**To:** design team. **From:** engineering manager. **Subject:** kick-off, see-through toy robot

A consumer toy brand wants a battery robot to sell under its own name, and we are to make it under contract. It is for children of five and up who like to see how things work. The robot has a clear body with turning gears and pedalling legs inside. It drives across the floor and turns away by itself when it meets a wall. It carries a gun and a shield, and the arms are posed by hand.

**Needs**
- 100,000 a year.
- No taller than 340 mm, to suit the brand's carton. Under 800 g with its cells.
- 3 V supply from standard alkaline cells, 1.7 W motor rating, 8 hours of play on one set.
- 0.15 to 0.35 m/s on smooth indoor floors.
- It stays upright when it hits a wall, and when it stands on a 5° slope facing any way.
- Moving works visible from the chest down to the legs.
- The arms hold any pose with gun and shield in hand.
- It survives a fall from a table, 0.85 m onto tiles.
- EN 71-1 and IEC 62115. Apart from the shield, which may come off, nothing that a child can grip may come away under a 90 N pull. The cells must be out of reach without a tool. A jammed robot with new cells must not overheat, and a cell put in backwards must do no harm.

**Cost:** 8 US dollars ex works, without cells; tooling is paid separately. The brand will hold us to this figure.

**Means:** our plant has stamping, wire forming, moulding of plastics and rubber, metal turning, cold heading, printing, painting, plating, sewing, soldering and hand assembly. Motors, electronics, fasteners, cells and packaging come from the usual regional suppliers.

Please come back with a layout, the reasons for it, and an honest list of what still has to be tested.

# The design

**1. Eight hours settles the cells**

1.7 W at 3 V is 0.56 A, so 8 hours takes 4.5 Ah. AA cells hold about 2.5 Ah and fall short. Two C cells of 7 Ah give 7 / 0.56 = 12 hours, nominally. Two D cells would add about 150 g to a robot that I estimate at up to 720 g, and break the 800 g limit. So it has two C cells, lying across the heel, where their weight is low.

**2. One motor in the chest works everything**

A second motor for the wheels would need its own reduction and wiring, at a cost against the 8 dollars. A single motor in the base would still need a long shaft up to the show gears, and a second gear housing. So one 130-size motor sits in a gearbox in the torso. Three 3:1 steps bring 9,700 rpm down to 359 rpm. A pair of 16-tooth bevels then turns the drive down a 2.5 mm shaft behind the clear shell.

- Speed: 13 mm wheels at 359 rpm give 0.245 m/s.
- Torque available: 0.74 mN m × 27 = 20 mN m, or about 10 if the gears lose half.
- Torque needed: rolling 0.8 kg at a drag of 5% takes 0.4 N × 6.5 mm = 2.6 mN m. The legs take about 5 more, an estimate.
- Jam: 3 V / (1.43 + 0.7 ohm) = 1.4 A. The motor gives 3.5 mN m at 2.1 A, so this makes 2.3 mN m, or 63 mN m at the bevels before losses. The driven pieces are judged by that jam.

**3. Turning at a wall without a sensor**

A bumper switch with a reversing motor adds electronics. Instead, both driven wheels sit in a small cage that swivels freely round the drive shaft's line. While they roll, the tyres' grip holds the cage's heading. The shaft's torque T both drives the axle and twists the cage, and nearly all of it comes on one tyre, as T / 2 × (1 / 6.5 mm + 1 / 7 mm). The two tyres carry 6.3 N of an 0.8 kg robot's weight. With an assumed friction of 0.8, that one grips with 6.3 N / 2 × 0.8 = 2.5 N, so the cage holds up to 17 mN m, against the few that driving takes. When a wall stops the wheels, the shaft's torque rises and swings the cage to a new heading. The cage's neck is 5.6 mm across and runs in 10.5 mm of greased bearing in the base.

**4. Keeping a tall robot on two close wheels**

The driven wheels must stand close together to swivel, so with two idlers at the heel they make a narrow triangle. Two skids at the front corners, 82 mm apart and 0.5 mm off the floor, widen it. They catch a sideways lean at 0.5 / 37 mm, or 0.8°. Wider driven wheels would resist the swivel.

**5. A gear train to look at, within 340 mm**

The show gears have a module of 1.125, large enough to see. In a straight column, their centres and the last wheel would take 140 mm above the bevel. Stepped from side to side they take 99 mm, and the robot stands 301 mm; the column would make it 342. Four layers let the gears overlap. The chest wheel turns at 31 rpm, slow enough to follow.

Apart from the motor's pinion, the gears run on steel pins or shafts in plain moulded bores. The fastest, the first crown gear, slides at only 0.34 m/s under about 1 N, so bushes would be money wasted. In the reduction and the bevels, acetal meets nylon, which wears less than like on like.

**6. Legs that pedal**

Two cranks half a turn apart, with a throw of 9 mm, lift each leg by 18 mm at 85 rpm. A fixed hip pivot would only let a leg swing. A slot in the thigh, sliding on a fixed stud, lets it rise and swing at once. The shins hang free from the knees and need no drive.

**7. A clear shell meant to take a fall**

Clear polystyrene is cheaper but brittle. The shell is polycarbonate, 1.7 mm thick, in a front and a rear half. Polycarbonate cracks round tight screws, so a 2.6 mm screw gets a 2.2 mm pilot there, against 2.05 mm in ABS. Four screws join the halves from behind. Two longer ones cross the seam through loops on the base and tie the body down.

**8. Arms that slip before they break**

A ratchet would fix only certain poses, and plastic squeezed on plastic creeps loose. Each shoulder and elbow squeezes a rubber O-ring from 2.5 to 2.1 mm. With an estimated 60 N and a friction of 0.5, the shoulder holds 60 × 0.5 × 6.25 mm = 190 mN m. A 45 g arm at 55 mm and a 28 g shield at 130 mm need 60.

**9. Supply and safety**

A resettable fuse holds 0.5 A, hardly more than the 0.47 A that driving takes on my estimates, and trips at 1 A, below the 1.4 A of a jam. A slip clutch would save the gears but not a shorted wire. Only a cell's raised pip can reach the plus contact between its shoulders, so a reversed cell makes no circuit. The door has a captive M2 screw. A small board carries fuse, switch and the flasher for two eye LEDs; fuse and flasher aren't drawn yet.

Three wires rise from the base through sleeves and run behind the gears in forks. No wire enters the cage or the arms.

**Making**

- Shells, ABS covers and limbs, acetal and nylon gears: injection moulded, which 100,000 a year pays for. The shell's walls are drafted 1.5°, ribs mostly 0.5 to 0.6°, and most edges where the mould's halves shut on each other 3.5°.
- Gun halves: ABS, moulded and chromed.
- Tyres: natural rubber, pressed and cured.
- Shafts and headed pins: cold-headed steel, nickel plated, knurled where round bores are pressed on.
- Cell contacts: stamped 301 spring strip, 0.2 mm.
- Bought: motor, switch, plugs, LEDs, O-rings, screws, dowels, door insert and clip.

**Assembly and service**

1. Press the gears on their shafts and load the gearbox front; pin on the show gears.
2. Lay in the cross shaft, screw on the drive shaft's housing, add the motor, close the gearbox and hang the legs.
3. Build the base with cage and wheels, then the sole with contacts, idlers and board.
4. Screw the gearbox into the rear shell. Raise the base so that its slotted cup meets the dog on the shaft, with about 0.5 mm of play all round because the shaft hangs free below its housing.
5. Plug in and lay in the head, lay in the arms, and close the front shell.
6. Plug in the sole, screw it on, fit cells, door and shield, and test.

Four screws free the sole, whose wires have slack to hang. Six free the front shell.

**Check against the brief**

- Height: met, 301 mm of 340 with the arms down.
- Mass: 630 g planned with cells, up to 720 g by my estimate. To be weighed.
- 3 V: met. 1.7 W: met by the motor, but the fuse is sure to hold only 0.5 A, or 1.5 W. I must find one that holds 0.57 A, eyes included, and still trips under the 1.1 A of a jam at 2.4 V. 8 hours: 12 on nominal capacity, which such a drain cuts; to be worked out from the maker's discharge curve and tested.
- Speed: 0.245 m/s at rated load, about 0.31 unloaded. The 0.7 ohm before the motor cuts the first to 0.20; met at 3 V, to be tested on run-down cells. At 2.4 V it falls to 0.13, under the 0.15 asked, so if driving really takes the rated load, the drag of gears and legs must come down; a new gear ratio would gain almost nothing.
- 5° slope: met on an estimated centre of mass, 124 mm up and 27 mm behind the skids. That gives 12°, less 2° of lean onto the skids and about 2° for outstretched arms.
- Staying up at a wall: to be tested. The robot's speed could lift it by v²/2g = 3.1 mm; tipping over the skids takes 27² / (2 × 124) = 2.9 mm, though the toes, 34 mm further ahead, meet the floor at about 4°. From there it would have to tip over the toes, 61 mm ahead of the centre of mass and 121 mm below it, which takes √(61² + 121²) - 124 = 11.5 mm.
- Turning away: to be tested. If half the 63 mN m is lost and the legs take 5, the 26 left still exceed the 17 at which the cage yields. Cells run down to 2.4 V leave only 63 × 2.4 / 3 / 2 - 5 = 20, and a floor with more grip raises the 17, so the test takes both together.
- Visible works: met, from the chest wheel to the shins.
- Arms: the hold is enough on paper, and the rings' force is to be tested. "Any pose" is missed on the left, where the shield in hand cannot pass the body. Question to the brand: may the child take the shield off for those poses? If not, it must sit further out on its handle, by an amount still to be worked out, and the robot gets wider.
- Fall, 90 N pull, EN 71-1 and IEC 62115: to be tested. Tool for the cells: met by the door's screw.
- Jam: the current passes the fuse's trip point; heating to be tested. Reversed cell: met by shape, its flat end stops about 1.5 mm short of the plus contact.
- Cost: not costed; parts and labour must be priced before release. One motor, plain bores and a sensorless turn serve it.

Weak spots:
- Jammed legs can strip their last gears. Pinion and crown meet over only 1.1 mm there, so 63 / 2.5 = 25 N gives 25 / (1.1 × 0.5 × 0.2) = 230 MPa before losses, more than nylon bears. They need wider, coarser teeth or a slip clutch, neither in the model yet. The jam test starts with them.
- If wheels and cage are both held, the small mitre gears see 21 N / (2.3 × 0.5 × 0.3) = 61 MPa before losses. Moist nylon yields near 50, so their teeth must grow unless measured losses cover it.
- The 10-tooth nylon pinion before the bevel shaft sees 8.4 N / (2 × 0.5 × 0.2) = 42 MPa in a jam, before losses.
- Only a 0.08 mm press fit keeps the cranks on their squares; its grip after creep is to be worked out.
- Only press fits on the 2 mm spindle keep cage and wheels in the base. If they calculate to less than 90 N, the spindle needs a head at both ends.
- The shield must come off before the left arm can pass the body.

I have yet to bring the shield's new place, if the brand wants it, into the model that follows. I won't release it until the brand has answered about the shield, and leg gears and fuse are put right.

design.py (build123d, millimetres) builds the pieces and their assembly, and ends with product, the parts list, where each made piece names the folder of its shop programs. Its other words: bodies: what moves as one, the first standing still; joins: how the copies of a body hold; joints: a tree, each at 0 in the pose drawn; after: joints that move first; holds_by: the pair that keeps a setting, or hand, or load; flexible: thin and springy; stops: copies that meet at the end of a range; loops: pins that close a linkage; couples: gears, screws, belts and cables; rolls: how it runs on the floor; cables: drawn only; order: each copy with the way it comes from, and how far; show: about six seconds of the product at work; comes_out: pulls right out; along: threaded on before the wire is fixed; limbs: a latch, tab or flap that bends as part of its piece; yearly: how many are made in a year; spec: the ratings, loads, sizes and flows of such a product; turn: leaves its place by turning; drives: what moves each axis; tools: tool points with their payload. Part 1 of 3:

FILE: design.py
"""See-through gear robot: a bump-and-go battery toy with a clear body, show gears and pedalling inner legs."""
import math
from functools import cache

from build123d import *


# ---------------------------------------------------------------- moulding and fits
taper = 1.0  # draft of walls
pin_taper = 0.6  # draft of ribs, bosses and bores
shut_taper = 3.5  # draft of edges along which the mould's halves shut on each other
cove, rib_cove = 0.8, 0.4  # radii of inside corners between walls, and at the roots of ribs
wall = 1.6
shell_wall = 1.7
tight = 0.02  # interference of a moulded bore on a knurled shaft
bond = 0.08  # play of a cemented peg
running = 0.2  # play of a moulded bore on a shaft
shaft_d, main_shaft_d = 2.0, 2.5
pilot_d, clear_d, head_well_d, boss_d, well_d = 2.05, 2.9, 5.4, 5.4, 8.2  # for 2.6 thread-forming screws
shell_pilot_d = 2.2  # wider, since polycarbonate cracks round a tight screw
small_pilot_d, small_clear_d, small_boss_d = 1.75, 2.5, 4.6  # for 2.2 thread-forming screws
spigot, screw_seat = 1.0, 2.5  # a boss crosses the seam by the first; the screw's head bears the second behind it

# ---------------------------------------------------------------- body shell
shell_taper = 1.5
shell_back = 39
shell_top, chest_x, deck_z = 255, 53, 9
chest_outline = [(17, shell_top), (chest_x, 250), (chest_x, 218), (40, 201), (12, 194.5), (5, 209.5), (0, 212.5)]
waist_outline = [(35.5, 222), (35.5, 200), (34, 189), (34, 172)]
flank_outline = [(35, 206), (43.9, 178), (43.9, 160)]
skirt_outline = [(40, 183), (50.5, 148), (49.5, 141), (12, 131), (0, 129)]
thighs_outline = [(42.5, 146), (42.2, 95), (37.2, 83.5), (37.2, 72)]
shins_outline = [(41.5, 82), (45.5, 74.3), (46, 0)]
hip_pod_outline = [(41, 128.3), (49.5, 125), (49.5, 115.7), (41, 111)]
ankle_pod_outline = [(38, 47), (48, 44.5), (50, 33.5), (52.8, 0), (38, 0)]
breastplate_outline = [(0, 246), (45.5, 241.5), (44.5, 220.5), (35.5, 211.3), (13, 203.4), (8.4, 216.6), (4, 220), (0, 221)]
belt_outline = [(0, 185.6), (6, 185.6), (9, 188.6), (32, 188.6), (32, 176), (0, 176)]
codpiece_outline = [(14.5, 179), (13.3, 145), (7, 134.5)]
hip_plate_outline = [(7.5, 172.3), (32.3, 174.5), (37.3, 159.7), (7.5, 141.8)]
knee_pad_outline = [(15.8, 108), (31.3, 108), (34, 85), (13, 85)]
knee_cap_outline = [(18, 105.2), (27, 105.2), (30, 88), (27, 74), (18.5, 74), (15, 88)]
hood_outline = [(15, 35.5), (27.6, 35.5), (28.6, 20), (14, 20)]
bib_outline = [(0, 33), (11, 22.5), (0, 5)]
toe_notch = [(5.3, 0), (37.9, 0), (37.9, 9.1), (32, 24.4), (25.5, 24.4), (25.5, 32.2), (16.7, 32.2), (16.7, 24.4), (11.1, 24.4), (5.3, 9.1)]
button_z, button_d, button_y = 197, 13, -30
button_stem, button_seat = 4, 5.5  # its boss, and the screw's head behind it
lug_d = 7.8
shell_lugs = [(s * x, z) for x, z in ((46.4, 254.2), (46, 132.7)) for s in (1, -1)]
ankle_x, ankle_z, ankle_lug = 45.7, 15, 4  # screws through the base's loops
ankle_eye, ankle_leg, ankle_bar = 2.8, 2.4, 3
ankle_screws = [(ankle_x, ankle_z), (-ankle_x, ankle_z)]
foot_lands = [(50.2, 0), (43.8, 12.5)]  # inside the foot's edge, in the ankle pod and in the shin: x and depth at which each starts

# ---------------------------------------------------------------- gearbox and gears
case_front, case_seam, case_back, case_wall = 15, 25, 35, 1.4
case_thrusts = (18.2, 30.8)  # the faces of the bearings
case_outline = [(14.5, 250), (14.5, 244), (40, 242), (40, 214), (36, 205), (28.5, 197), (27, 191), (35, 181), (42, 146), (35, 138.4), (24, 137), (22.5, 122), (13.8, 119), (13.8, 90)]
case_screws = [(-6.5, 234), (33, 151), (-33, 151), (0, 96.5)]
mount_screws = [(8, 222), (24, 164), (-24, 160)]
mount_rim_d, mount_rim, mount_slot = 10.8, 1.4, 0.5  # the lower rim is a slot, longer by the last each way
engine_pegs, trim_pegs, peg_d = [(-35.5, 236), (-30, 209)], [(26, 238), (36, 221)], 3
engine_y, trim_y = -2.5, 7.6
bevel_z, shaft_y = 144, -12
fine, medium, coarse = 0.5, 0.6, 1.125  # modules
pinion_teeth, wheel_teeth, large_teeth = 10, 30, 42
show_pinion_teeth, waist_teeth, small_teeth, holed_teeth, breast_teeth, chest_teeth = 18, 25, 16, 38, 24, 36
bevel_teeth, mitre_teeth = 16, 12
mitre_near, mitre_far, mitre_hub = 2.2, 3.8, 5.2  # from the apex
show_face = 2.4
gate_x, gate_pit_d, gate_pit = 4.2, 2.6, 0.6  # a show gear's gate lies clear of its thrust face
layer_y = (14.6, 11, 7.2, 3.4)  # rear faces of the four layers of show gears
show_hub, waist_hub, show_pin_length = 7.4, 6.2, 13
pin_heads = [y - hub - 0.2 for y, hub in zip(layer_y, (waist_hub, show_hub, show_hub, show_hub))]
compound_z = bevel_z + fine * (pinion_teeth + wheel_teeth) / 2
crown_z = compound_z + fine * (pinion_teeth + wheel_teeth) / 2
idler_z = bevel_z - fine * (wheel_teeth + large_teeth) / 2
crank_z = idler_z - fine * (wheel_teeth + large_teeth) / 2
motor_z, motor_length, motor_w, motor_t = 179, 25, 20, 15
spur_y, spur_face = 24.4, 2
shaft_floor = 1.3  # under the blind bearings
housing_screws = [(s * x, z) for x, z in ((11.8, 125.2), (9.4, 94.3)) for s in (1, -1)]
eye_socket_y, eye_socket_z = 12, 244  # its mouth
plug_pitch, plug_t, plug_length, plug_depth = 2, 3.4, 6.85, 4.85  # JST PH
socket_t, socket_length, socket_pin = 4.8, 7.6, 6.25
wire_d, riser_y, fork_zs = 1.2, 31.2, (103, 130, 172)
riser_xs = {"common": (-7.4, -7.4, -17), "motor": (6.6, 6.6, 16.6), "lamps": (8.8, 8.8, 18.8)}  # at each fork
housing_top, housing_bottom, housing_front, housing_foot = 130.5, 99, -19, 93.8
housing_head_x, housing_foot_x, pilot_play = 10.6, 8.9, 0.05


def stepped(start, module, teeth, angle):
    """The centre of a gear that meshes with one at start; teeth: the sum of both."""
    return start[0] + module * teeth / 2 * math.cos(math.radians(angle)), start[1] + module * teeth / 2 * math.sin(math.radians(angle))


train_angles = (61, 170, 53, 54)  # from each show gear to the next
waist_at = stepped((0, bevel_z), coarse, show_pinion_teeth + waist_teeth, train_angles[0])
holed_at = stepped(waist_at, coarse, small_teeth + holed_teeth, train_angles[1])
breast_at = stepped(holed_at, coarse, small_teeth + holed_teeth, train_angles[2])
chest_at = stepped(breast_at, coarse, breast_teeth + chest_teeth, train_angles[3])
show_centres = (waist_at, holed_at, breast_at, chest_at)

# ---------------------------------------------------------------- inner legs
crank_y, throw, crank_x, crank_pin_d = 2.5, 9, 9.2, 3
thrust_hub = 2.35  # behind the leg crown
cross_shaft_d, cross_square, cross_corners = 3, 2.2, 2.8  # its square ends set the cranks half a turn apart
square_tight = 0.08  # interference of a crank on its square, which has no knurl
split_bearing_d, keeper = cross_shaft_d + 0.3, 2.6  # half in the housing, half in the gearbox
guide_y, guide_z, guide_d = 0.7, 142.5, 3
leg_in, leg_out, plate_out = 14.5, 29, 31.4
knee_drop, knee_range = 37, 20
knee_stud, shin_length = 2.2, 26.3  # with the leg's play and the mouldings' scatter they clear shell and base
knee_head, knee_pin_length, knee_boss = leg_in + 1.1, 17, 0.5
shin_hang = 16  # how far back its weight swings a free shin
tongue_half, stop_d, stop_height = 1.5, 3, 9

# ---------------------------------------------------------------- base and drive
base_z, sole_t = 3, 1.5
deck_outline = [(0, -38), (36, -36.5), (47.7, -30), (47.7, -19), (54.5, -17.5), (54.5, 17.5), (47.7, 19), (47.7, 41), (38, 44)]
heel_outline = [(35, 0.8), (41, 7), (41, 67)]
toe_plan = [(8.6, -61), (32.8, -61), (37.7, -36), (37.7, -19), (5.5, -19), (5.5, -34.5)]
well_rim, tier_z, hump_top, heel_top, bump_top = 17.5, 22, 32.9, 43, 50
hump_bands = [(-29, -27, 36), (-20.5, -14, 36), (14.5, 18.5, 14), (21, 28.5, 22), (30, 33, 11)]  # from x, to x, back to y
wheel_d, wheel_hub_d, wheel_w, wheel_x = 13, 8, 2.8, 5.6
axle_z = wheel_d / 2
cage_r, cage_rim, cage_flange, cage_top = 12.4, axle_z - 1.1, 18, 19.7
swivel_d, swivel_foot, swivel_top, swivel_play = 5.6, 15, 25.5, 0.15  # the cage's journal
cage_screws, cage_seat, cage_boss = [(0, 7.4), (0, -7.4)], cage_rim + 0.4, cage_rim + 1.8
boss_top, dog_top = 30.5, 41
cup_foot = swivel_top + 1  # it leaves room for the gates' vestiges on neck and cup
dog_foot, spindle_top = boss_top + 2.8, boss_top + 0.4  # 1.2 above and below the cup's floor
cell_d, cell_length, cell_z, cell_ys = 26.2, 50, 17.7, (18, 44.6)  # IEC LR14
cell_pip, cell_plus = 1.8, (-1, 1)  # the way in which each cell's pip points
bay_x, bay_front, bay_back, bay_roof, bay_top = 28.5, 4.4, 58.2, 31, 32.3
plus_stop, minus_stop, ribbon_w, ribbon_t = 23.25, 26.3, 10, 0.1
bay_shoulder = [(5.6, 20), (13, 30.6)]  # its walls slope away under the hump
bay_wall, contact_seat, contact_w, contact_t = 1.6, 30.2, 12, 0.2
idler_x, idler_y, idler_r, idler_w = 33.1, 49.7, 6, 3.4
skids, skid_d, skid_gap = [(41, -27), (-41, -27)], 7, 0.5  # they catch the toy before it leans by one degree
sole_screws = [(s * x, y) for x, y in ((20.7, -49.5), (35, 60.8)) for s in (1, -1)]
sole_seat, sole_play = 5.4, 0.3
sole_gate = (sole_screws[2][0], heel_outline[-1][1] - wall - sole_play)
door_y, tongue_w = sum(cell_ys) / 2, 10.6
door_screw, door_ear, door_seat, door_boss = (33.8, door_y), 4.2, 4.7, 6  # M2 into a heat-set insert
door_screw_length, door_thread, door_waist_d, insert_length = 8, 3, 1.5, 4
insert_z = door_seat + door_screw_length - door_thread
board_z, board_t, board_holes, board_rests = 35, 1.2, [(-15, 55.7), (23.5, 55.7)], [(-17, 42.3), (12, 42.3)]
board_outline = [(-20, 40.5), (33.5, 40.5), (33.5, 48.3), (27.6, 48.3), (27.6, 59), (-20, 59)]
board_top = board_z + board_t
switch_at, switch_pitch, switch_knob, switch_travel = (20.5, 45.5), 4.7, 3.9, 2.4  # SS-12D10
riser_socket_at = (board_outline[0][0], 46)  # its mouth
wire_sleeves, sleeve_top = [(-5.5, 31.5), (3.5, 31.5), (8, 31.5)], 52
sleeve_bore = 2.9  # a wire's crimped contact passes it

# ---------------------------------------------------------------- head
head_y, head_z = -7, shell_top + 0.2
forehead_depth, nape_depth = 0.8, 1.1  # over the helmet's radius
neck_x, neck_front, neck_back = 12, -6, 11
eye_x, eye_z, eye_d = 7.4, 277.3, 8
head_screws = [(22, 259.8), (-22, 259.8)]

# ---------------------------------------------------------------- arms
shoulder_z, arm_x, collar_x, collar_d = 236, 73.5, 56, 21.2
hub_neck, hub_d, hub_hex, hub_end = 14, 10.2, 8.2, 8.7  # its end from the arm's seam
ring_cord, ring_gap = 2.5, 2.1  # the friction rings are squeezed endwise by 16%
hub_flange = chest_x - shell_wall - 0.5
elbow_range = 90
block_in, bulkhead, cap_d = -17.2, 3.6, 29  # across the arm, from its seam
block_screws = [(-5, 17.3), (-6, -15.2)]
elbow_y, elbow_drop = -4, 47
forearm_in, forearm_out, forearm_front, forearm_back, forearm_top = -17, 13, -11, 19, 6
link_in, link_out, link_front, link_back, link_top = -13.2, 9.2, -8, 16.2, 27
pivot_wall = 2.3  # round the pivot, which the elbow's stops lever on
pivot_floor = forearm_in + pivot_wall
tail_y, tail_z, ring_seat = -2.8, -16.3, pivot_floor + ring_gap
grip_z, grip_af, wrist_screw = -64, 12, (4, -49.5)
gun_y, muzzle_z = -28, -118
gun_screws = [(-26, -61), (gun_y, -84)]
foresight, sight_seat = (gun_y - 8.4, -113), 1.4
tip_seat, tip_flange, tip_flat = 18.5, 1.4, 5.1  # how far the tip reaches into the barrel
shield_z, shield_back, handle_y = -84.5, -3, -15.4
catch_y, catch_root, catch_end, catch_z, catch_high = 11.9, 1, 17, grip_z + 4.25, 0.7
handle_half, handle_deep, shield_ribs = 5.4, 4.2, ((2.6, -78, 10.5), (6.4, -48, 10.5))
right_shoulder, right_elbow, left_shoulder, left_elbow = 33, 14, 53, 28


# ================================================================ sketches and drafted features
def level(axis, at):
    """The plane across an axis. Its coordinates are (y, z), (x, z) or (x, y)."""
    return {"X": Plane.YZ.offset(at), "Y": Plane.XZ.offset(-at), "Z": Plane.XY.offset(at)}[axis]


def along(axis, way=1):
    return Vector(*(way * (axis == name) for name in "XYZ"))


def tan(angle):
    return math.tan(math.radians(angle))


def flipped(outline):
    return [(-u, v) for u, v in outline]


def mirrored(half):
    return [*half, *((-u, v) for u, v in reversed(half) if u)]


def rect(u0, u1, v0, v1):
    return [(u0, v0), (u1, v0), (u1, v1), (u0, v1)]


def turned(outline, angle, centre=(0, 0)):
    """An outline turned about its origin, which then goes to centre."""
    c, s = math.cos(math.radians(angle)), math.sin(math.radians(angle))
    return [(centre[0] + u * c - v * s, centre[1] + u * s + v * c) for u, v in outline]


def regular(across_flats, sides, angle=0, centre=(0, 0)):
    corner = across_flats / 2 / math.cos(math.pi / sides)
    return [turned([(corner, 0)], angle + 360 / sides * k, centre)[0] for k in range(sides)]


def counterclockwise(outline):
    area = sum(a[0] * b[1] - b[0] * a[1] for a, b in zip(outline, [*outline[1:], outline[0]]))
    return list(outline) if area > 0 else list(reversed(outline))


def inset(outline, by):
    """The outline with every side moved inward, corners mitred."""
    points = [Vector(p) for p in counterclockwise(outline)]
    moved = []
    for a, b, c in zip([points[-1], *points], points, [*points[1:], points[0]]):
        m, n = (Vector(0, 0, 1).cross(side.normalized()) for side in (b - a, c - b))
        corner = b + (m + n) * (by / (1 + m.dot(n)))
        moved.append((corner.X, corner.Y))
    return moved


def sketch(axis, at, outline, r=0):
    with BuildSketch(level(axis, at)) as face:
        Polygon(*counterclockwise(outline))
        if r:
            fillet(face.vertices(), r)
    return face.sketch


def disc(axis, at, centre, d):
    with BuildSketch(level(axis, at)) as face:
        with Locations(centre):
            Circle(d / 2)
    return face.sketch


def slot(axis, at, centre, d, length, angle):
    with BuildSketch(level(axis, at)) as face:
        with Locations(centre):
            SlotCenterToCenter(length, d, rotation=angle)
    return face.sketch


def pad(axis, outline, start, end, angle=taper, r=0, edge=0, blend=0, mode=Mode.ADD):
    """Extrudes an outline from start to end and drafts it. r rounds its corners; edge chamfers and blend fillets its far end."""
    way = along(axis, math.copysign(1, end - start))
    with BuildPart() as block:
        extrude(sketch(axis, start, outline, r), abs(end - start), dir=way)
        if angle:
            draft([f for f in block.faces() if abs(f.normal_at().dot(way)) < 0.5], Plane(along(axis, start), z_dir=way), angle)
        if edge or blend:
            rim = block.faces().sort_by(Axis((0, 0, 0), way))[-1].edges()
            chamfer(rim, edge) if edge else fillet(rim, blend)
    if mode != Mode.PRIVATE:
        add(block.part, mode=mode)
    return block.part


def pocket(axis, outline, start, end, angle=taper, **more):
    pad(axis, outline, start, end, angle, mode=Mode.SUBTRACT, **more)


def pads(axis, outlines, start, end, angle=taper, mode=Mode.ADD, **more):
    """A pattern of pads or pockets of one height."""
    add([pad(axis, outline, start, end, angle, mode=Mode.PRIVATE, **more) for outline in outlines], mode=mode)


def trim(axis, outline, start=-400, end=400):
    """Keeps what lies inside an outline, seen along the axis."""
    extrude(sketch(axis, start, outline), end - start, dir=along(axis), mode=Mode.INTERSECT)


def lathe(axis, centres, profile, mode=Mode.ADD):
    """Revolves a profile of (radius, place along the axis) about each centre."""
    with BuildPart() as round_body:
        revolve(sketch("Y", 0, [(r, -at if axis == "Y" else at) for r, at in profile]), Axis.Z)
    with Locations(level(axis, 0)), Locations(*centres):
        add(round_body.part, mode=mode)


def post(axis, centres, d, start, end, angle=pin_taper, mode=Mode.ADD):
    """Round posts, d across at start and drafted toward end."""
    lathe(axis, centres, [(0, start), (d / 2, start), (d / 2 - abs(end - start) * tan(angle), end), (0, end)], mode)


def hole(axis, centres, d, start, end, angle=0, lead=0):
    """Cored holes from their mouth at start, with a lead-in chamfer."""
    way = math.copysign(1, end - start)
    mouth = [(d / 2 + lead, start), (d / 2, start + way * lead)] if lead else [(d / 2, start)]
    lathe(axis, centres, [(0, start), *mouth, (d / 2 - abs(end - start) * tan(angle), end), (0, end)], Mode.SUBTRACT)


def engrave(axis, outline, start, end, floor, angle=3, r=0):
    """A recess that follows the face: it is cut down to the solid floor."""
    add(pad(axis, outline, start, end, angle, r, mode=Mode.PRIVATE) - floor, mode=Mode.SUBTRACT)


def pilot_holes(axis, centres, d, start, end):
    hole(axis, centres, d, start, end, pin_taper, 0.25)


def pilots(axis, centres, way, depth, seam=0, d=pilot_d):
    """On the half toward way: spigots that cross the seam, with pilot holes."""
    lathe(axis, centres, [(0, seam), (boss_d / 2, seam), (boss_d / 2, seam - way * (spigot - 0.4)), (boss_d / 2 - 0.4, seam - way * spigot), (0, seam - way * spigot)])
    pilot_holes(axis, centres, d, seam - way * spigot, seam + way * depth)


def wells(axis, centres, way, reach, seam=0):
    """On the half toward way: seats for the spigots, clearance holes and wells for the screws' heads."""
    hole(axis, centres, boss_d + 0.2, seam, seam + way * spigot)
    hole(axis, centres, clear_d, seam, seam + way * screw_seat)
    hole(axis, centres, head_well_d, seam + way * screw_seat, seam + way * reach, -pin_taper)


def bosses(axis, centres, d, way, reach, seam=0):
    """Takes screw bosses out of a half's room, from the seam to the wall."""
    post(axis, centres, d, seam, seam + way * reach, -pin_taper, Mode.SUBTRACT)


def corners(body, inside, least=30, where=lambda edge: True):
    """A body's inside or outside corners: the edges at which its skin turns by more than the least angle."""
    faces, found = {}, []
    for face in body.faces():
        for edge in filter(where, face.edges()):
            faces.setdefault(edge, []).append(face)
    for edge, pair in faces.items():
        a, b = (face.normal_at(edge @ 0.5) for face in (pair[0], pair[-1]))
        if a.get_angle(b) > least and body.is_inside(edge @ 0.5 + (a - b).normalized() * 0.05) == inside:
            found.append(edge)
    return found


def lies_at(axis, *levels):
    """Picks the edges that lie flat at one of these levels."""
    return lambda edge: any(all(abs((edge @ t).dot(along(axis)) - at) < 0.01 for t in (0.1, 0.6)) for at in levels)


def boss_roots(body, axis, *levels):
    """The circles in which free-standing bosses meet the faces at these levels."""
    return corners(body, True, where=lambda edge: edge.is_closed and edge.length > math.pi * peg_d and lies_at(axis, *levels)(edge))


def coved(room, mouth, r=cove, least=30):
    """A room whose corners are rounded, except round its mouth: the face that lies farthest that way."""
    with BuildPart() as rounded:
        add(room)
        rim = rounded.faces().group_by(Axis((0, 0, 0), mouth))[-1].edges()
        fillet([edge for edge in corners(rounded.part, False, least) if edge not in rim], r)
    return rounded.part


def build_up(blocks, skin, mouth, r=cove, least=30):
    """Adds the blocks of a body; with skin they are the rooms in it, and are coved."""
    add([coved(block, mouth, r, least) if skin else block for block in blocks])


def other_hand(piece):
    with BuildPart() as mirror_image:
        add(mirror(piece, about=Plane.YZ, mode=Mode.PRIVATE))
    return mirror_image.part


centre = [(0, 0)]
FRONT, REAR = -1, 1


# ================================================================ clear shell
def panel(outline, plan, way, skin, side=None, at=0, angle=shell_taper):
    """One faceted block of the shell, or with skin the room in it. Its outline holds at depth at; plan and side give its depth."""
    start = max(at - 11, 0)
    with BuildPart() as block:
        pad("Y", inset(outline, skin / math.cos(math.radians(angle)) - (at - start) * tan(angle)), way * start, way * (max(d for _, d in plan) + 0.5), angle)
        trim("Z", inset([(x, way * d) for x, d in mirrored([*plan, (plan[-1][0], -9)])], skin))
        if side:
            trim("X", inset([(way * d, z) for d, z in [(-9, side[0][1]), *side, (-9, side[-1][1])]], skin))
    return block.part


def shell_body(way, skin):
    """Chest, waist, skirt, thighs and shins with their raised armour."""
    back = shell_back
    plans = {FRONT: ([(0, 26), (32, 23.5), (55, 15)], [(24, 21), (37, 12)], [(46, 4)], [(0, 28), (33, 24.5), (52, 12)], [(0, 24), (12, 26), (31, 26), (44, 14)], [(31, 34), (48, 25)]),
             REAR: ([(43, back), (55, 27)], [(29, back), (37, 33)], [(36, back), (46, 31)], [(44, back), (52, 31)], [(36, back), (44, 32)], [(36, back), (48, 30)])}[way]
    sides = {FRONT: (None if skin else [(19, 260), (30, 249), (30, 180)], None, None, [(19, 186), (30, 172), (30, 120)], None, [(26, 92), (35, 44), (35, -9)]), REAR: [None] * 6}[way]
    with BuildPart() as body:
        blocks = [panel(mirrored(outline), plan, way, skin, side)
                  for outline, plan, side in zip((chest_outline, waist_outline, flank_outline, skirt_outline, thighs_outline, shins_outline), plans, sides)]
        pairs = [panel(hip_pod_outline, [(46, 11), (52, 7)], way, skin),
                 panel(ankle_pod_outline, [(56, 17)], way, skin, [(-4, 50), (12, 37), (16.5, -9)])]
        if way == FRONT:
            blocks += [panel(mirrored(breastplate_outline), [(0, 33.5), (37, 29), (52, 16)], way, skin, [(22, 251), (36, 233.5), (36, 190)], 26, 14),
                       panel(mirrored(belt_outline), [(23, 23), (37, 14)], way, skin, None, 20, 5),
                       panel(mirrored(codpiece_outline), [(9, 32.5), (20, 29)], way, skin, [(24, 183), (34, 171.5), (34, 120)], 27, 10),
                       panel(mirrored(bib_outline), [(0, 37.5), (18, 32)], way, skin, [(32, 38), (39, 22), (39, -9)], 34, 5)]
            pairs += [panel(hip_plate_outline, [(0, 31.5), (33, 28), (46, 20)], way, skin, [(20, 181), (33, 164), (33, 130)], 25, 14),
                      panel(knee_pad_outline, [(40, 28.6)], way, skin, None, 26, 12),
                      panel(knee_cap_outline, [(40, 35)], way, skin, [(27, 108), (36, 99), (36, 86), (29.5, 70)], 28, 10),
                      panel(hood_outline, [(40, 36.5)], way, skin, None, 34, 5)]
        build_up(blocks, skin, along("Y", -way))
        build_up([*pairs, *map(other_hand, pairs)], skin, along("Y", -way), least=40)
        if way == FRONT:
            post("Y", [(0, button_z)], button_d + 4.4 - 2 * skin, -15, button_y + skin, 4)
            if not skin:
                pad("Y", mirrored([(0, 210.3), (6.3, 201)]), -20.5, -23, 10)  # point over the button
                pad("Y", mirrored([(1.8, 131), (1.8, 95), (5, 87), (0, 82.5)]), -23.5, -25.6, 10)  # rib between the thighs, and stud between the knees
    return body.part


@cache
def shell_room(way):
    """The inside of a half. Along the open foot its side walls carry lands that lean, for the mould to shut on."""
    with BuildPart() as room:
        add(shell_body(way, shell_wall))
        for x, start in foot_lands:
            pads("Y", [rect(s * x, s * 60, -9, ankle_z - 2) for s in (1, -1)], way * start, way * 36, -shut_taper, Mode.SUBTRACT)
        bosses("Y", ankle_screws, boss_d if way == FRONT else well_d, way, 36, way * ankle_lug)
        if way == REAR:
            for s in (1, -1):
                pocket("Y", rect(s * ankle_x, s * 54, ankle_z - 3.2, ankle_z + 3.2), ankle_lug, 36, -pin_taper)
            bosses("Y", mount_screws, well_d, way, 4, case_back)
    return room.part


def neck_hole(way, y, top):
    """Half of the hole for a neck that stands at y. It is narrowest at its end, which locates the neck."""
    pocket("Y", rect(-neck_x - 0.3, neck_x + 0.3, 250, top), y + (neck_front if way == FRONT else neck_back) + way * 0.2, 0, -shut_taper)


def shell_half(way):
    """What both halves share: the hollow body, screw lugs, shoulder collars, neck hole and open foot."""
    with BuildPart() as half:
        add(shell_body(way, 0))
        with BuildPart(mode=Mode.PRIVATE) as lugs:
            post("Y", shell_lugs, lug_d, 0, -11.4 if way == FRONT else 9)
            if way == FRONT:
                fillet(lugs.edges().group_by(Axis.Y)[0], 2.2)
        add(lugs.part)
        pads("Y", [rect(x - 3.1, x + 3.1, z - 5, z) if z > shoulder_z else rect(x, x - math.copysign(5, x), z - 3.1, z + 3.1) for x, z in shell_lugs], 0, -10.5 if way == FRONT else 9)
        with BuildPart(mode=Mode.PRIVATE) as collars:
            for s in (1, -1):
                post("X", [(0, shoulder_z)], collar_d, s * 52, s * (collar_x + 1), 0)
            pad("Y", rect(-collar_x, collar_x, button_z, shell_top), 0, way * collar_d, shell_taper, mode=Mode.INTERSECT)
        add(collars.part)
        if way == REAR:
            post("Y", ankle_screws, well_d + 0.6, ankle_lug, 30)
        add(shell_room(way), mode=Mode.SUBTRACT)
        for s in (1, -1):
            pocket("X", regular(hub_neck + 0.1, 6, 30, (0, shoulder_z)), s * 49, s * (collar_x + 1), 0)  # it keys the hub
        neck_hole(way, head_y, 260)
        pocket("Y", rect(-60, 60, -9, deck_z), 0, way * 42, -0.55)
    return half.part


def make_front_shell():
    button = [(0, button_z)]
    with BuildPart() as shell:
        add(shell_half(FRONT))
        pads("Y", [toe_notch, flipped(toe_notch)], -27, -40, -0.55, Mode.SUBTRACT)
        pilots("Y", shell_lugs, FRONT, 9.6, d=shell_pilot_d)
        pilot_holes("Y", ankle_screws, shell_pilot_d, -ankle_lug, -12.3)
        post("Y", button, small_boss_d + 3, button_y + shell_wall, button_y + button_seat, taper)  # the button's socket
        hole("Y", button, small_boss_d + running, button_y, button_y + button_stem, pin_taper, 0.3)
        hole("Y", button, small_clear_d, button_y + button_stem, button_y + button_seat)
    return shell.part


def make_rear_shell():
    with BuildPart() as shell:
        add(shell_half(REAR))
        pocket("Y", mirrored([(38.3, heel_top + 0.2), (39.3, 22.3), (41.3, 22.3), (41.3, 0)]), 31, 42, -0.55)
        wells("Y", shell_lugs, REAR, 10)
        for centres, face in ((ankle_screws, ankle_lug), (mount_screws, case_back)):
            hole("Y", centres, clear_d, face, face + 1.5)
            hole("Y", centres, head_well_d, face + 1.5, shell_back + 1, -pin_taper)
    return shell.part


def make_chest_button():
    with BuildPart() as button:
        post("Z", centre, button_d, 0, 3, 3)
        fillet(button.edges().group_by(Axis.Z)[-1], 1.6)
        post("Z", centre, small_boss_d, 0, -button_stem)
        pilot_holes("Z", centre, small_pilot_d, -button_stem, 1.6)
    return button.part


# ================================================================ head
def helmet_dome(way, skin):
    brow = (18.3 - 0.8 * skin, 292.3 - 0.6 * skin)
    with BuildPart() as dome:
        with BuildSketch(Plane.XZ):
            with BuildLine():
                ThreePointArc((0, 300 - skin), (10.2 - 0.4 * skin, 297.9 - 0.9 * skin), brow)
                if not skin:
                    Polyline(brow, (18.2, 291.3), (19.1, 291))  # seam round the crown
                ThreePointArc(brow if skin else (19.1, 291), (21.3 - skin, 282), (21.9 - skin, 268))
                Polyline((21.9 - skin, 268), (16 - 0.7 * skin, 262 + 0.7 * skin), (0, 261 + skin), (0, 300 - skin))
            make_face()
        revolve(axis=Axis.Z, revolution_arc=180 * way)
        scale(by=(1, forehead_depth if way == FRONT else nape_depth, 1), about=(0, 0, 0))
    return dome.part


def crest(way, skin):
    side = [(0, 301), (13.4, 299), (17.4, 285)] if way == FRONT else [(0, 301), (10, 299.4), (19, 294), (23, 285)]
    with BuildPart() as ridge:
        pad("Y", inset(mirrored([(4.2, 301.3), (6.8, 292.4), (3.8, 287.6)]), skin), 0, way * 25)
        trim("X", inset([(way * y, z) for y, z in [(-9, 280), (-9, 302.3), *side, (side[-1][0], 280)]], skin))
    return ridge.part


def mouth_guard(skin):
    with BuildPart() as guard:
        loft([sketch("Z", z, inset(mirrored([(0, -peak), (16, 6 - peak), (16, 9)]), skin)) for z, peak in ((250, 22.4), (272, 17.4))], ruled=True)
        pad("Y", inset(mirrored([(0, 269), (11.4, 264.5), (13.4, head_z)]), skin), 0, -24, mode=Mode.INTERSECT)
    return guard.part


def visor_floor(skin):
    """All that lies behind the V-shaped floor of the visor."""
    return pad("Z", inset(mirrored([(0, -12.4), (24, -5.4), (24, 9)]), skin), 255, 295, 0, mode=Mode.PRIVATE)


def helmet_body(way, skin):
    with BuildPart() as body:
        add(helmet_dome(way, skin))
        if way == FRONT:
            visor = mirrored([(5, 285.8), (5, 287.4), (17.2, 285.8), (18.6, 267), (12.8, 262.8)])
            engrave("Y", inset(visor, -skin), -19, -5, visor_floor(skin), 15)
            add(mouth_guard(skin))
        collar = mirrored([(21, 271.6), (24.2, 271), (25.5, 266), (27.5, head_z)])
        plan, side = ([(12, 9.4), (29, 7.4)], [(1, 275), (10, 262), (10, 245)]) if way == FRONT else ([(15, 17), (29, 9)], [(2, 275), (18, 262), (18, 245)])
        build_up([panel(collar, plan, way, skin, side, angle=taper)], skin, along("Y", -way), 0.6)
        add(crest(way, skin))
    return body.part


def helmet_half(way):
    """The head's origin lies in the helmet's seam."""
    with BuildPart() as room:
        add(helmet_body(way, wall))
        bosses("Y", head_screws, 7 if way == FRONT else well_d, way, 26)
    with BuildPart() as half:
        add(helmet_body(way, 0))
        add(room.part, mode=Mode.SUBTRACT)
        neck_hole(way, 0, 257.6)
    return half.part


def eye_window():
    return pad("Y", rect(-13.3, 13.3, eye_z - 6.3, eye_z + 6.3), -5, -15, pin_taper, r=6, mode=Mode.PRIVATE)


def make_helmet_front():
    with BuildPart() as helmet:
        add(helmet_half(FRONT))
        add(eye_window(), mode=Mode.SUBTRACT)
        engrave("Y", mirrored([(3.7, 297.8), (5.1, 292.5), (2.9, 289.4)]), -18, -12, crest(FRONT, 0.7), 8)  # sight in the crest
        for low in (0, -4.2):  # four vents
            vent = [(2.7, 264.6 + low), (8.4 - low / 7, 262.6 + low), (8.8 - low / 7, 259.9 + low * 0.75), (2.7, 261.7 + low)]
            for outline in (vent, flipped(vent)):
                engrave("Y", outline, -23, -13, mouth_guard(0.65), 1)
        pilots("Y", head_screws, FRONT, 6.6)
    return helmet.part


def make_helmet_rear():
    with BuildPart() as helmet:
        add(helmet_half(REAR))
        wells("Y", head_screws, REAR, 19)
    return helmet.part


def make_face_mask():
    """The eye mask, on a neck whose fins are trapped by helmet and shell."""
    eyes = [(eye_x, eye_z), (-eye_x, eye_z)]
    with BuildPart() as face:
        pad("Y", rect(-13, 13, eye_z - 6, eye_z + 6), neck_front, -14, r=5.8)
        trim("Z", mirrored([(0, -12.6), (0.8, -13.4), (14, -10), (14, 0)]))
        pad("Y", mirrored([(10, 284), (14, 281), (14, 271), (neck_x, 268), (neck_x, 250.6)]), neck_front, neck_front + wall)
        for s in (1, -1):
            cheek = [(neck_x - wall, 250.6), (15, 250.6), (15, 252.6), (neck_x, 252.6), (neck_x, 257.5), (15, 257.5), (15, 259.2), (neck_x - wall, 259.2)]
            pad("Y", [(s * x, z) for x, z in cheek], neck_front, neck_back, 0.55)
        hole("Y", eyes, eye_d + bond, -14, neck_front - 3.7)
        hole("Y", eyes, eye_d + bond, neck_front - 3.7, neck_front - 1, 5)
        hole("Y", eyes, 5, neck_front + wall, neck_front - 1)
        pocket("Y", rect(-1.7, 1.7, eye_z - 4.2, eye_z + 4.2), neck_front + wall, -10.8)
    return face.part


def make_eye_lens():
    with BuildPart() as lens:
        with BuildSketch(Plane.XZ):
            with BuildLine():
                Polyline((eye_d / 2, 5), (eye_d / 2, 2.8), (eye_d / 2 - 0.4, 0), (0, 0), (0, 6.8))
                RadiusArc((0, 6.8), (eye_d / 2, 5), 5.4)
            make_face()
        revolve(axis=Axis.Z)
        hole("Z", centre, 3 + bond, 0, 4.6)  # for a 3 mm LED
    return lens.part


# ================================================================ gearbox
def case_half(way):
    """A tray with the motor's cradle and blind bearings."""
    face, thrust = (case_front, case_thrusts[0]) if way == FRONT else (case_back, case_thrusts[1])
    floor = face - way * case_wall
    cradle = rect(-motor_w / 2 - 0.2, motor_w / 2 + 0.2, motor_z - 0.1, motor_z + motor_length + 0.1)
    with BuildPart() as tray:
        pad("Y", inset(mirrored(case_outline), case_wall), case_seam, floor, 2)
        pocket("Y", inset(cradle, -case_wall), floor, case_seam, pin_taper)
    with BuildPart() as room:
        add(coved(tray.part, along("Y", -way), case_wall / 2))
        bosses("Y", case_screws, boss_d if way == FRONT else well_d, way, 9, case_seam)
    with BuildPart() as half:
        pad("Y", mirrored(case_outline), case_seam, face, 2, r=cove)
        add(room.part, mode=Mode.SUBTRACT)
        depth, side = motor_t / 2 + 0.05, motor_w / 2 + 0.3
        seat = pad("Y", inset(cradle, -0.05), case_seam, case_seam + way * depth, pin_taper, r=rib_cove, mode=Mode.PRIVATE)
        add(seat & pad("Z", rect(-side, side, case_seam - depth, case_seam + depth), 0, shell_top, 0, r=case_wall, mode=Mode.PRIVATE), mode=Mode.SUBTRACT)  # coved beside the round can
        hole("Z", [(0, case_seam)], 6.1, motor_z - 3, motor_z)
        hole("Z", [(0, case_seam)], 10.1, motor_z + motor_length, motor_z + motor_length + 3)
        pocket("Y", rect(-9.2, 9.2, motor_z + motor_length - 1, motor_z + motor_length + 3), case_seam, case_seam + way * 0.8)
        shafts = [(0, z) for z in (crown_z, compound_z, idler_z, *((bevel_z, crank_z) if way == REAR else ()))]
        post("Y", shafts, small_boss_d, floor, thrust)
        hole("Y", shafts, shaft_d + running, thrust, face - way * shaft_floor, lead=0.3)
    return half.part


def stud_window(s):
    """The way by which the mould's core reaches the back of a hip stud. The three sides that meet the cavity lean."""
    half, mouth = guide_d / 2 + 0.1, case_front + case_wall + 1
    with BuildPart() as window:
        pad("Y", rect(s * (leg_out - 0.7), s * (plate_out + 0.5), guide_z - half, guide_z + half), guide_y, mouth, -shut_taper)
        pad("Y", rect(s * (leg_out - 0.9), s * 40, guide_z - 5, guide_z + 5), mouth, guide_y, pin_taper, mode=Mode.INTERSECT)
    return window.part


def keeper_wedge(play):
    """The keepers of the cross shaft seen from the side, or with play their slots in the shaft housing."""
    return pad("Y", rect(-10, 10, crank_z - keeper - play, crank_z + keeper + play), crank_y, case_front, -shut_taper, mode=Mode.PRIVATE)


def make_gearbox_front():
    floor = case_front + case_wall
    with BuildPart() as case:
        add(case_half(FRONT))
        pilots("Y", case_screws, FRONT, 7.5, case_seam)
        post("Y", case_screws[:1], 7, case_front, case_front - 3)
        hole("Y", case_screws[:1], 4, case_front - 3, case_front, 2)
        post("Y", [(0, crank_z)], small_boss_d, floor, spur_y - spur_face - 0.2)
        post("Y", [(0, bevel_z)], small_boss_d, floor, case_thrusts[0])
        pad("Y", rect(-0.8, 0.8, bevel_z - 5, bevel_z - 1.6), floor, spur_y - spur_face - 0.2, pin_taper)  # thrust rib
        hole("Y", [(0, bevel_z), (0, crank_z)], shaft_d + running, case_front, spur_y, lead=0.3)
        for at, y, head in zip(show_centres, layer_y, pin_heads):  # a boss for each show gear's pin, which stops on the floor of its hole
            tip = head + show_pin_length
            post("Y", [at], 5.2, case_front, y + 0.2)
            if tip > case_front:
                post("Y", [at], 5.2, floor, tip + 1.3)
            else:
                hole("Y", [at], 2.6, floor + 2, tip + 1.3, pin_taper)
            hole("Y", [at], shaft_d - tight, y + 0.2, tip, lead=0.2)
        for pegs, y in ((engine_pegs, engine_y + 1), (trim_pegs, trim_y + 1)):
            post("Y", pegs, 6, case_front, y)
            hole("Y", pegs, peg_d + bond, y, y + 3, lead=0.3)
            hole("Y", pegs, peg_d + 0.2, y + 3, floor + 1, -pin_taper)
        fillet(boss_roots(case.part, "Y", floor) + [root for root in boss_roots(case.part, "Y", case_front) if root.arc_center.Z > waist_at[1] + 1], rib_cove)
        hole("Y", housing_screws, small_clear_d, case_front, floor)
        hole("Y", housing_screws, 4.5, floor, floor + 1, -pin_taper)  # seats for their heads
        for x, z, way in ((housing_head_x, housing_top, -1), (housing_foot_x, housing_foot, 1)):  # pilots that enter the shaft housing
            half, edge = x - wall - pilot_play, z + way * (wall + pilot_play)
            pad("Y", rect(-half, half, edge, edge + way * 2.2), case_front, case_front - 2.5, 0.8, r=cove, edge=0.3)
        pocket("Y", inset(socket_outline(2, (0, eye_socket_z)), -0.1), case_front, floor, 0)
        pads("Y", [rect(29, 34.2 + 0.6 * k, 178.6 - 3 * k, 180 - 3 * k) for k in range(6)], case_front, case_front - 0.9, 10)  # ribs on the left hip
        for s in (1, -1):
            add(keeper_wedge(0) & pad("Y", rect(s * 7.1, s * 8.8, housing_foot, housing_top), case_front, crank_y + 0.1, pin_taper, mode=Mode.PRIVATE))
            pad("Y", rect(s * 26.4, s * (leg_out - 0.3), guide_z - 3.2, guide_z + 3.2), case_front, guide_y - 3, pin_taper, edge=0.4)
            add(stud_window(s), mode=Mode.SUBTRACT)
            post("X", [(guide_y, guide_z)], guide_d, s * 28, s * (plate_out + 0.4), 0)  # hip stud
        hole("X", [(crank_y, crank_z)], split_bearing_d, -10, 10)
    return case.part


def make_gearbox_rear():
    upper, lower = mount_screws[:2]
    seat_d, slant = well_d + 2 * pilot_play, math.degrees(math.atan2(upper[1] - lower[1], upper[0] - lower[0]))
    with BuildPart() as case:
        add(case_half(REAR))
        wells("Y", case_screws, REAR, 11, case_seam)
        post("Y", mount_screws, boss_d + 0.2, case_back - case_wall, case_seam + 0.5)
        pilot_holes("Y", mount_screws, pilot_d, case_back, case_seam + 2)
        post("Y", [upper], mount_rim_d, case_back, case_back + mount_rim, 2)  # this rim centres it on the shell's upper boss
        hole("Y", [upper], seat_d, case_back + mount_rim, case_back, lead=0.4)
        for sections, mode in ((((0, mount_rim_d), (mount_rim, mount_rim_d - 0.1)), Mode.ADD), (((0, seat_d), (mount_rim - 0.4, seat_d), (mount_rim, seat_d + 0.8)), Mode.SUBTRACT)):
            loft([slot("Y", case_back + y, lower, d, 2 * mount_slot, slant) for y, d in sections], ruled=True, mode=mode)  # and this one, a slot toward it, only keeps it from turning
        for s in (1, -1):  # these ribs keep the eye socket in its window
            pad("Y", rect(s * 1.8, s * 3.2, eye_socket_z - 2.2, eye_socket_z + 2.2), case_back - case_wall, eye_socket_y + socket_length + 0.1, pin_taper)
        forks = [(x, z) for xs in riser_xs.values() for x, z in zip(xs, fork_zs)]  # they hold the wires clear of the gears
        pads("Y", [rect(x - 1.7, x + 1.7, z - 0.6, z + 0.6) for x, z in forks], case_back - case_wall, riser_y - 2, pin_taper)
        fillet([root for root in corners(case.part, True, where=lies_at("Y", case_back - case_wall)) if root.center().Z > fork_zs[0] - 2], rib_cove)
        pads("Y", [rect(x - wire_d / 2, x + wire_d / 2, z - 1, z + 1) for x, z in forks], riser_y - 2, riser_y + wire_d / 2, 0, Mode.SUBTRACT)
        windows = [rect(-6, 6, motor_z + 4, motor_z + 21), rect(-33, -14, 214, 237), rect(16, 33, 214, 237)]  # they let the motor's heat out
        pads("Y", windows, case_back, case_back - 3, mode=Mode.SUBTRACT, r=2)
        for x0, x1, z0, z1 in ((5.5, 9.9, 89, 92.2), (-8.9, -5.9, 89, 92.2)):  # wire ways
            pocket("Y", rect(x0, x1, z0, z1), case_seam + 7, case_seam, -shut_taper)
    return case.part


def engine_body(skin):
    y = engine_y
    humps = [(rect(-44, -27, 214, 229.5), 9, 0), (rect(-33, -11.6, 215.3, 228), 14, 4.2), (rect(-16, -8, 214.5, 228.6), 9.5, 0), (rect(-42, -11, 224, 230.5), 8, 0),
             (turned(rect(-12, 12, -4.3, 4.3), -33, (-16.5, 207.5)), 11, 3)]
    humps += [(rect(x - 3.3, x + 3.3, 226, 240), 9.5, 2.4) for x in (-27.6, -21.6, -15.6)]
    with BuildPart() as body:
        pad("Y", inset([(-44.6, 245), (-11.5, 242), (-11.5, 230), (-7.5, 229.5), (-7.5, 213), (-4, 205), (-12, 193), (-36, 204.5), (-36, 209), (-42, 210), (-44.6, 213.5)], skin), y, y - 5 + skin, 2, blend=skin / 2)
        for outline, high, blend in humps:
            pad("Y", inset(outline, skin), y, y - high + skin, 2, blend=max(blend - skin, skin / 2))
    return body.part


def make_engine_block():
    y = engine_y
    with BuildPart() as room:
        add(engine_body(1.4))
        bosses("Y", engine_pegs, 4.4, FRONT, 5, y)
    with BuildPart() as engine:
        add(engine_body(0))
        for x in (-41.6, -38.9, -36.2):  # cooling fins
            pad("Y", rect(x - 0.7, x + 0.7, 215.3, 228), y - 8.5, y - 10.4, 5)
        for z in (219.2, 221.7, 224.2):
            pad("Y", rect(-30, -23.5, z - 0.65, z + 0.65), y - 13, y - 15.2, 5)
        pad("Y", rect(-22, -14.5, 218.8, 224.6), y - 13, y - 15, 10)
        for k in (-4, 2):  # bands on the pipe
            pad("Y", turned(rect(k, k + 1.6, -3, 3), -33, (-16.5, 207.5)), y - 9, y - 11.8, 8)
        add(room.part, mode=Mode.SUBTRACT)
        post("Y", engine_pegs, 4.4, y, y + 1)
        lathe("Y", engine_pegs, [(0, y + 1), (peg_d / 2, y + 1), (peg_d / 2, y + 3.6), (peg_d / 2 - 0.4, y + 4), (0, y + 4)])
    return engine.part


def make_chest_trim():
    y = trim_y
    with BuildPart() as plate:
        pad("Y", [(17, 247), (44.4, 244.5), (44.4, 215), (32, 215), (32, 233.5), (17, 233.5)], y, y - wall, 3)
        for k in range(8):
            pad("Y", rect(37, 43.8, 216.4 + 3.4 * k, 218 + 3.4 * k), y - wall, y - 2.8, 8)
        pad("Y", [(19, 245.4), (35, 244), (35, 242), (19, 243.4)], y - wall, y - 2.8, 8)
        post("Y", trim_pegs, 4.4, y, y + 1)
        lathe("Y", trim_pegs, [(0, y + 1), (peg_d / 2, y + 1), (peg_d / 2, y + 3.6), (peg_d / 2 - 0.4, y + 4), (0, y + 4)])
    return plate.part


def housing_body(skin):
    with BuildPart() as body:
        pad("Y", inset(mirrored([(housing_head_x, housing_top), (housing_head_x, 117.3), (7.7, 113.5), (7.7, housing_bottom - 0.5)]), skin), case_front, housing_front + skin, 0.8, edge=0 if skin else 0.8)
        pad("Y", inset(mirrored([(housing_foot_x, 121), (housing_foot_x, housing_foot)]), skin), case_front, -9.3 + skin, 0.8)
    return body.part


def make_shaft_housing():
    with BuildPart() as housing:
        add(housing_body(0))
        fillet(corners(housing.part, True), cove)
        post("Y", housing_screws, small_boss_d, case_front, case_front - 7.5)
        pad("Y", mirrored([(6.8, 126.5), (5.2, 118.8)]), housing_front, housing_front - 2.2, 8)  # grille
        pad("Y", rect(-3.4, 3.4, housing_bottom + 2, 116.4), housing_front, housing_front - 0.9, 20)
        pads("Y", [rect(s * 4, s * 6.2, z, z + 1.1) for z in range(102, 112, 2) for s in (1, -1)], housing_front, housing_front - 0.5, 15)
        add(coved(housing_body(wall), along("Y")), mode=Mode.SUBTRACT)
        pocket("Y", mirrored([(5.2, 125.2), (4.1, 120.1)]), housing_front - 2.2, housing_front - 0.2, 8)
        for z in (121.6, 123.7):
            pad("Y", rect(-4.9, 4.9, z - 0.5, z + 0.5), housing_front, housing_front - 1.2, 3)
        pilot_holes("Y", housing_screws, small_pilot_d, case_front, case_front - 6.2)
        add(keeper_wedge(0.2), mode=Mode.SUBTRACT)
        hole("X", [(crank_y, crank_z)], split_bearing_d, -10, 10)
        hole("Z", [(0, shaft_y)], main_shaft_d + running, housing_bottom - 2, housing_top + 1)
    return housing.part


# ================================================================ gears
def half_tooth(module, teeth, r, backlash):
    """Half the angle of a 20 degree involute tooth at radius r, in radians."""
    base = module * teeth / 2 * math.cos(math.radians(20))
    pressure = math.acos(min(base / r, 1))
    return (math.pi / 2 - backlash / module) / teeth + tan(20) - math.radians(20) - math.tan(pressure) + pressure


def polar(r, angle):
    return r * math.cos(angle), r * math.sin(angle)


@cache
def gear_sketch(module, teeth):
    """A spur gear with a tooth on +X, each tooth thinned by 0.06 modules."""
    pitch = module * teeth / 2
    root, tip = pitch - 1.25 * module, pitch + module
    foot = max(root - 0.05, pitch * math.cos(math.radians(20)))
    flank = [polar(r, half_tooth(module, teeth, r, 0.06 * module)) for r in (foot, (foot + tip) / 2, tip)]
    sunk = polar(root - 0.3, half_tooth(module, teeth, foot, 0.06 * module))
    with BuildSketch() as tooth:
        with BuildLine():
            Line(sunk, flank[0])
            ThreePointArc(*flank)
            mirror(about=Plane.XZ)
            for x, y in (sunk, flank[2]):
                Line((x, y), (x, -y))
        make_face()
    with BuildSketch() as gear:
        Circle(root)
        with PolarLocations(0, teeth):
            add(tooth.sketch)
    return gear.sketch


def spur(module, teeth, start, end):
    extrude(gear_sketch(module, teeth).moved(Location((0, 0, start))), end - start)


def crown(teeth, face):
    """Face teeth for a 10-tooth pinion, standing on z = face; their pitch plane lies 0.7 above it."""
    pitch = fine * teeth / 2
    with BuildPart() as tooth:
        loft([sketch("X", r, [(-foot, face), (foot, face), (land, face + 1.15), (-land, face + 1.15)]) for r, foot, land in ((pitch - 0.1, 0.5, 0.14), (pitch + 1, 0.64, 0.12))], ruled=True)
    with PolarLocations(0, teeth):
        add(tooth.part)


def bevel(module, teeth, near, far):
    """A mitre gear with its apex at the origin, its teeth between z = -near and z = -far."""
    pitch, virtual = module * teeth / 2, teeth * math.sqrt(2)
    outline = []
    for k in range(teeth):
        for side, heights in ((-1, (-1.25, 0, 0.5, 0.95)), (1, (0.95, 0.5, 0, -1.25))):
            for h in heights:
                r = module * (virtual / 2 + h)
                spread = half_tooth(module, virtual, r, 0.08 * module) * math.sqrt(2) * (1.06 if h < 0 else 1)
                outline.append(polar(tan(45 + math.degrees(math.atan(h * module / (pitch * math.sqrt(2))))), 2 * math.pi * k / teeth + side * spread))
    loft([sketch("Z", -z, [(x * z, y * z) for x, y in outline]) for z in (near, far)], ruled=True)
    post("Z", centre, 2 * pitch + 1.4 * module, -far, -near, 0, Mode.INTERSECT)


def make_pinion():  # on the motor and on the leg shaft
    with BuildPart() as gear:
        spur(fine, pinion_teeth, 0, 4.5)
        for face in (0, 4.5):
            hole("Z", centre, shaft_d - tight, face, 4.5 - face, lead=0.2)
    return gear.part

def make_crown_gear():
    with BuildPart() as gear:
        post("Z", centre, fine * wheel_teeth + 2.2, 1.4, 0, 2)
        crown(wheel_teeth, 1.4)
        post("Z", centre, 6.8, 1.4, 7, 3)
        spur(fine, pinion_teeth, 7, 11.2)
        hole("Z", centre, shaft_d - tight, 11.2, 0, lead=0.2)
        hole("Z", centre, shaft_d + 0.4, 0, 4.2, 2)
    return gear.part


def make_compound_gear():
    with BuildPart() as gear:
        spur(fine, wheel_teeth, 0, spur_face)
        spur(fine, pinion_teeth, spur_face, 6.4)
        hole("Z", centre, shaft_d - tight, 0, 6.4, lead=0.2)
    return gear.part


def plain_gear(teeth):
    with BuildPart() as gear:
        spur(fine, teeth, 0, spur_face)
        post("Z", centre, 4.6, spur_face, 5.6)
        hole("Z", centre, shaft_d - tight, 0, 5.6, lead=0.2)
    return gear.part


def make_spur_gear():
    return plain_gear(wheel_teeth)


def make_idler_gear():
    return plain_gear(large_teeth)


def make_leg_crown():
    with BuildPart() as gear:
        post("Z", centre, fine * large_teeth + 2.2, 1.4, 0, 2)
        crown(large_teeth, 1.4)
        post("Z", centre, 5.8, 1.4, 7.5)
        post("Z", centre, 5.8, 0, -thrust_hub)  # it bears on the keeper, and holds the teeth in mesh
        hole("Z", centre, cross_shaft_d - tight, -thrust_hub, 7.5, lead=0.2)
    return gear.part


def make_show_pinion():
    with BuildPart() as gear:
        spur(coarse, show_pinion_teeth, 0, show_face)
        post("Z", centre, 5, show_face, 6)
        hole("Z", centre, shaft_d - tight, 0, 6, lead=0.2)
    return gear.part


def show_gear(teeth, pinion, hub):
    """A wheel and its pinion, cored to a ring round the hub."""
    with BuildPart() as gear:
        spur(coarse, teeth, 0, show_face)
        spur(coarse, pinion, show_face, hub)
        ring = coarse * (pinion / 2 - 1.25) - 1.6
        lathe("Z", centre, [(2.7, hub), (2.8, show_face), (ring - 0.1, show_face), (ring, hub)], Mode.SUBTRACT)
        hole("Z", centre, shaft_d + running, 0, hub, lead=0.2)
    return gear.part


def make_waist_gear():
    with BuildPart() as gear:
        add(show_gear(waist_teeth, small_teeth, waist_hub))
        hole("Z", [(gate_x, 0)], gate_pit_d, 0, gate_pit, 15)  # its back runs close to the gearbox, so the gate is sunk
    return gear.part


def make_holed_gear():
    with BuildPart() as gear:
        add(show_gear(holed_teeth, small_teeth, show_hub))
        hole("Z", regular(24, 6), 5.5, 0, show_face, 1)
    return gear.part


def make_breast_gear():
    return show_gear(holed_teeth, breast_teeth, show_hub)


def make_chest_wheel():
    with BuildPart() as gear:
        spur(coarse, chest_teeth, 0, 3.2)
        post("Z", centre, 33, 3.2, 6.2, 0)
        lathe("Z", centre, [(2.7, 6.2), (2.8, 2), (14.8, 2), (14.9, 6.2)], Mode.SUBTRACT)
        post("Z", centre, 5.4, 6.2, show_hub)
        hole("Z", centre, shaft_d + running, 0, show_hub, lead=0.2)
    return gear.part


def make_chest_disc():
    with BuildPart() as cap:
        lathe("Z", centre, [(18.1, 0), (17.9, 7.6), (16.4, 7.6), (16.2, 7.2), (0, 7.2), (0, 5.7), (16.3, 5.7), (16.5 + bond / 2, 3), (16.5 + bond / 2, 0.3), (16.8, 0)])
        fillet(cap.edges().filter_by(GeomType.CIRCLE).filter_by_position(Axis.Z, 5, 6), cove)
    return cap.part


def show_bevel(bore, hub):
    with BuildPart() as gear:
        bevel(coarse, bevel_teeth, 4.4, 10.4)
        lathe("Z", centre, [(2.8, -10.4), (2.9, -6.6), (3.8, -6.6), (6.6, -10.4)], Mode.SUBTRACT)
        post("Z", centre, 5.6, -10.4, -hub)
        hole("Z", centre, bore - tight, -hub, -4.4, lead=0.2)
    return gear.part


def make_front_bevel():
    return show_bevel(shaft_d, 13)


def make_flat_bevel():
    return show_bevel(main_shaft_d, 13.8)


def make_mitre_gear():
    with BuildPart() as gear:
        bevel(medium, mitre_teeth, mitre_near, mitre_far)
        post("Z", centre, 4.4, -mitre_far, -mitre_hub)
        hole("Z", centre, shaft_d - tight, -mitre_hub, -mitre_near, lead=0.2)
    return gear.part


def make_mitre_pinion():  # the same in nylon
    return make_mitre_gear()


# ================================================================ shafts and pins
def rod_profile(d, length):
    return [(0, 0), (d / 2 - 0.2, 0), (d / 2, 0.2), (d / 2, length - 0.2), (d / 2 - 0.2, length), (0, length)]


def pin_profile(d, length, head_d, head_h):
    return [(0, -length), (d / 2 - 0.2, -length), (d / 2, 0.2 - length), (d / 2, 0), (head_d / 2, 0), (head_d / 2, head_h - 0.3), (head_d / 2 - 0.3, head_h), (0, head_h)]


def rod(d, length):
    with BuildPart() as bar:
        lathe("Z", centre, rod_profile(d, length))
    return bar.part


def headed(*sizes):
    with BuildPart() as pin:
        lathe("Z", centre, pin_profile(*sizes))
    return pin.part


show_pin_head, crank_pin_head = (4, 1), (6.5, 1.4)
shaft_end = case_back - shaft_floor - 0.2
gear_shaft_length, bevel_shaft_length, leg_shaft_length = 17, 42, 23.3
drive_shaft_length, cross_shaft_length, axle_length, crank_pin_length = 106.2, 28.2, 23, 16
spindle_length = spindle_top - axle_z - mitre_near


def make_gear_shaft():
    return rod(shaft_d, gear_shaft_length)


def make_bevel_shaft():
    return rod(shaft_d, bevel_shaft_length)


def make_leg_shaft():
    return rod(shaft_d, leg_shaft_length)


def make_drive_shaft():
    return rod(main_shaft_d, drive_shaft_length)


def make_cross_shaft():
    """The cranks stop on the shoulders behind its square ends."""
    end = cross_shaft_length / 2
    with BuildPart() as shaft:
        post("Z", centre, cross_corners, -end, end, 0)
        trim("Z", regular(cross_square, 4, 45))
        post("Z", centre, cross_shaft_d, -crank_x, crank_x, 0)
    return shaft.part


def make_spindle():
    return rod(shaft_d, spindle_length)


def make_axle():
    return rod(shaft_d, axle_length)


def make_gear_pin():
    return headed(shaft_d, show_pin_length, *show_pin_head)


def make_crank_pin():
    return headed(crank_pin_d, crank_pin_length, *crank_pin_head)


# ================================================================ inner legs
def make_crank():
    pin = [(throw, 0)]
    with BuildPart() as crank:
        post("Z", centre, 24.4, 4.4, 2.4, 2)
        post("Z", centre, 6, 2.4, 0)
        post("Z", pin, 6, 4.4, 11)
        post("Z", centre, 6, 4.4, 5)
        loft([sketch("Z", z, regular(cross_square - square_tight + 2 * lead, 4, 45), 0.2) for z, lead in ((0, 0.2), (0.4, 0), (5, 0))], ruled=True, mode=Mode.SUBTRACT)
        hole("Z", pin, crank_pin_d - tight, 11, 2.4, lead=0.2)
    return crank.part


def ribbed(y0, y1, z0, z1, count, high):
    """Points of a front edge from (y0, z0) down to (y1, z1), with ribs standing forward."""
    return [(y0 + (y1 - y0) * (k + f) / count - high * out, z0 + (z1 - z0) * (k + f) / count) for k in range(count) for f, out in ((0.15, 0), (0.35, 1), (0.7, 1), (0.9, 0))]
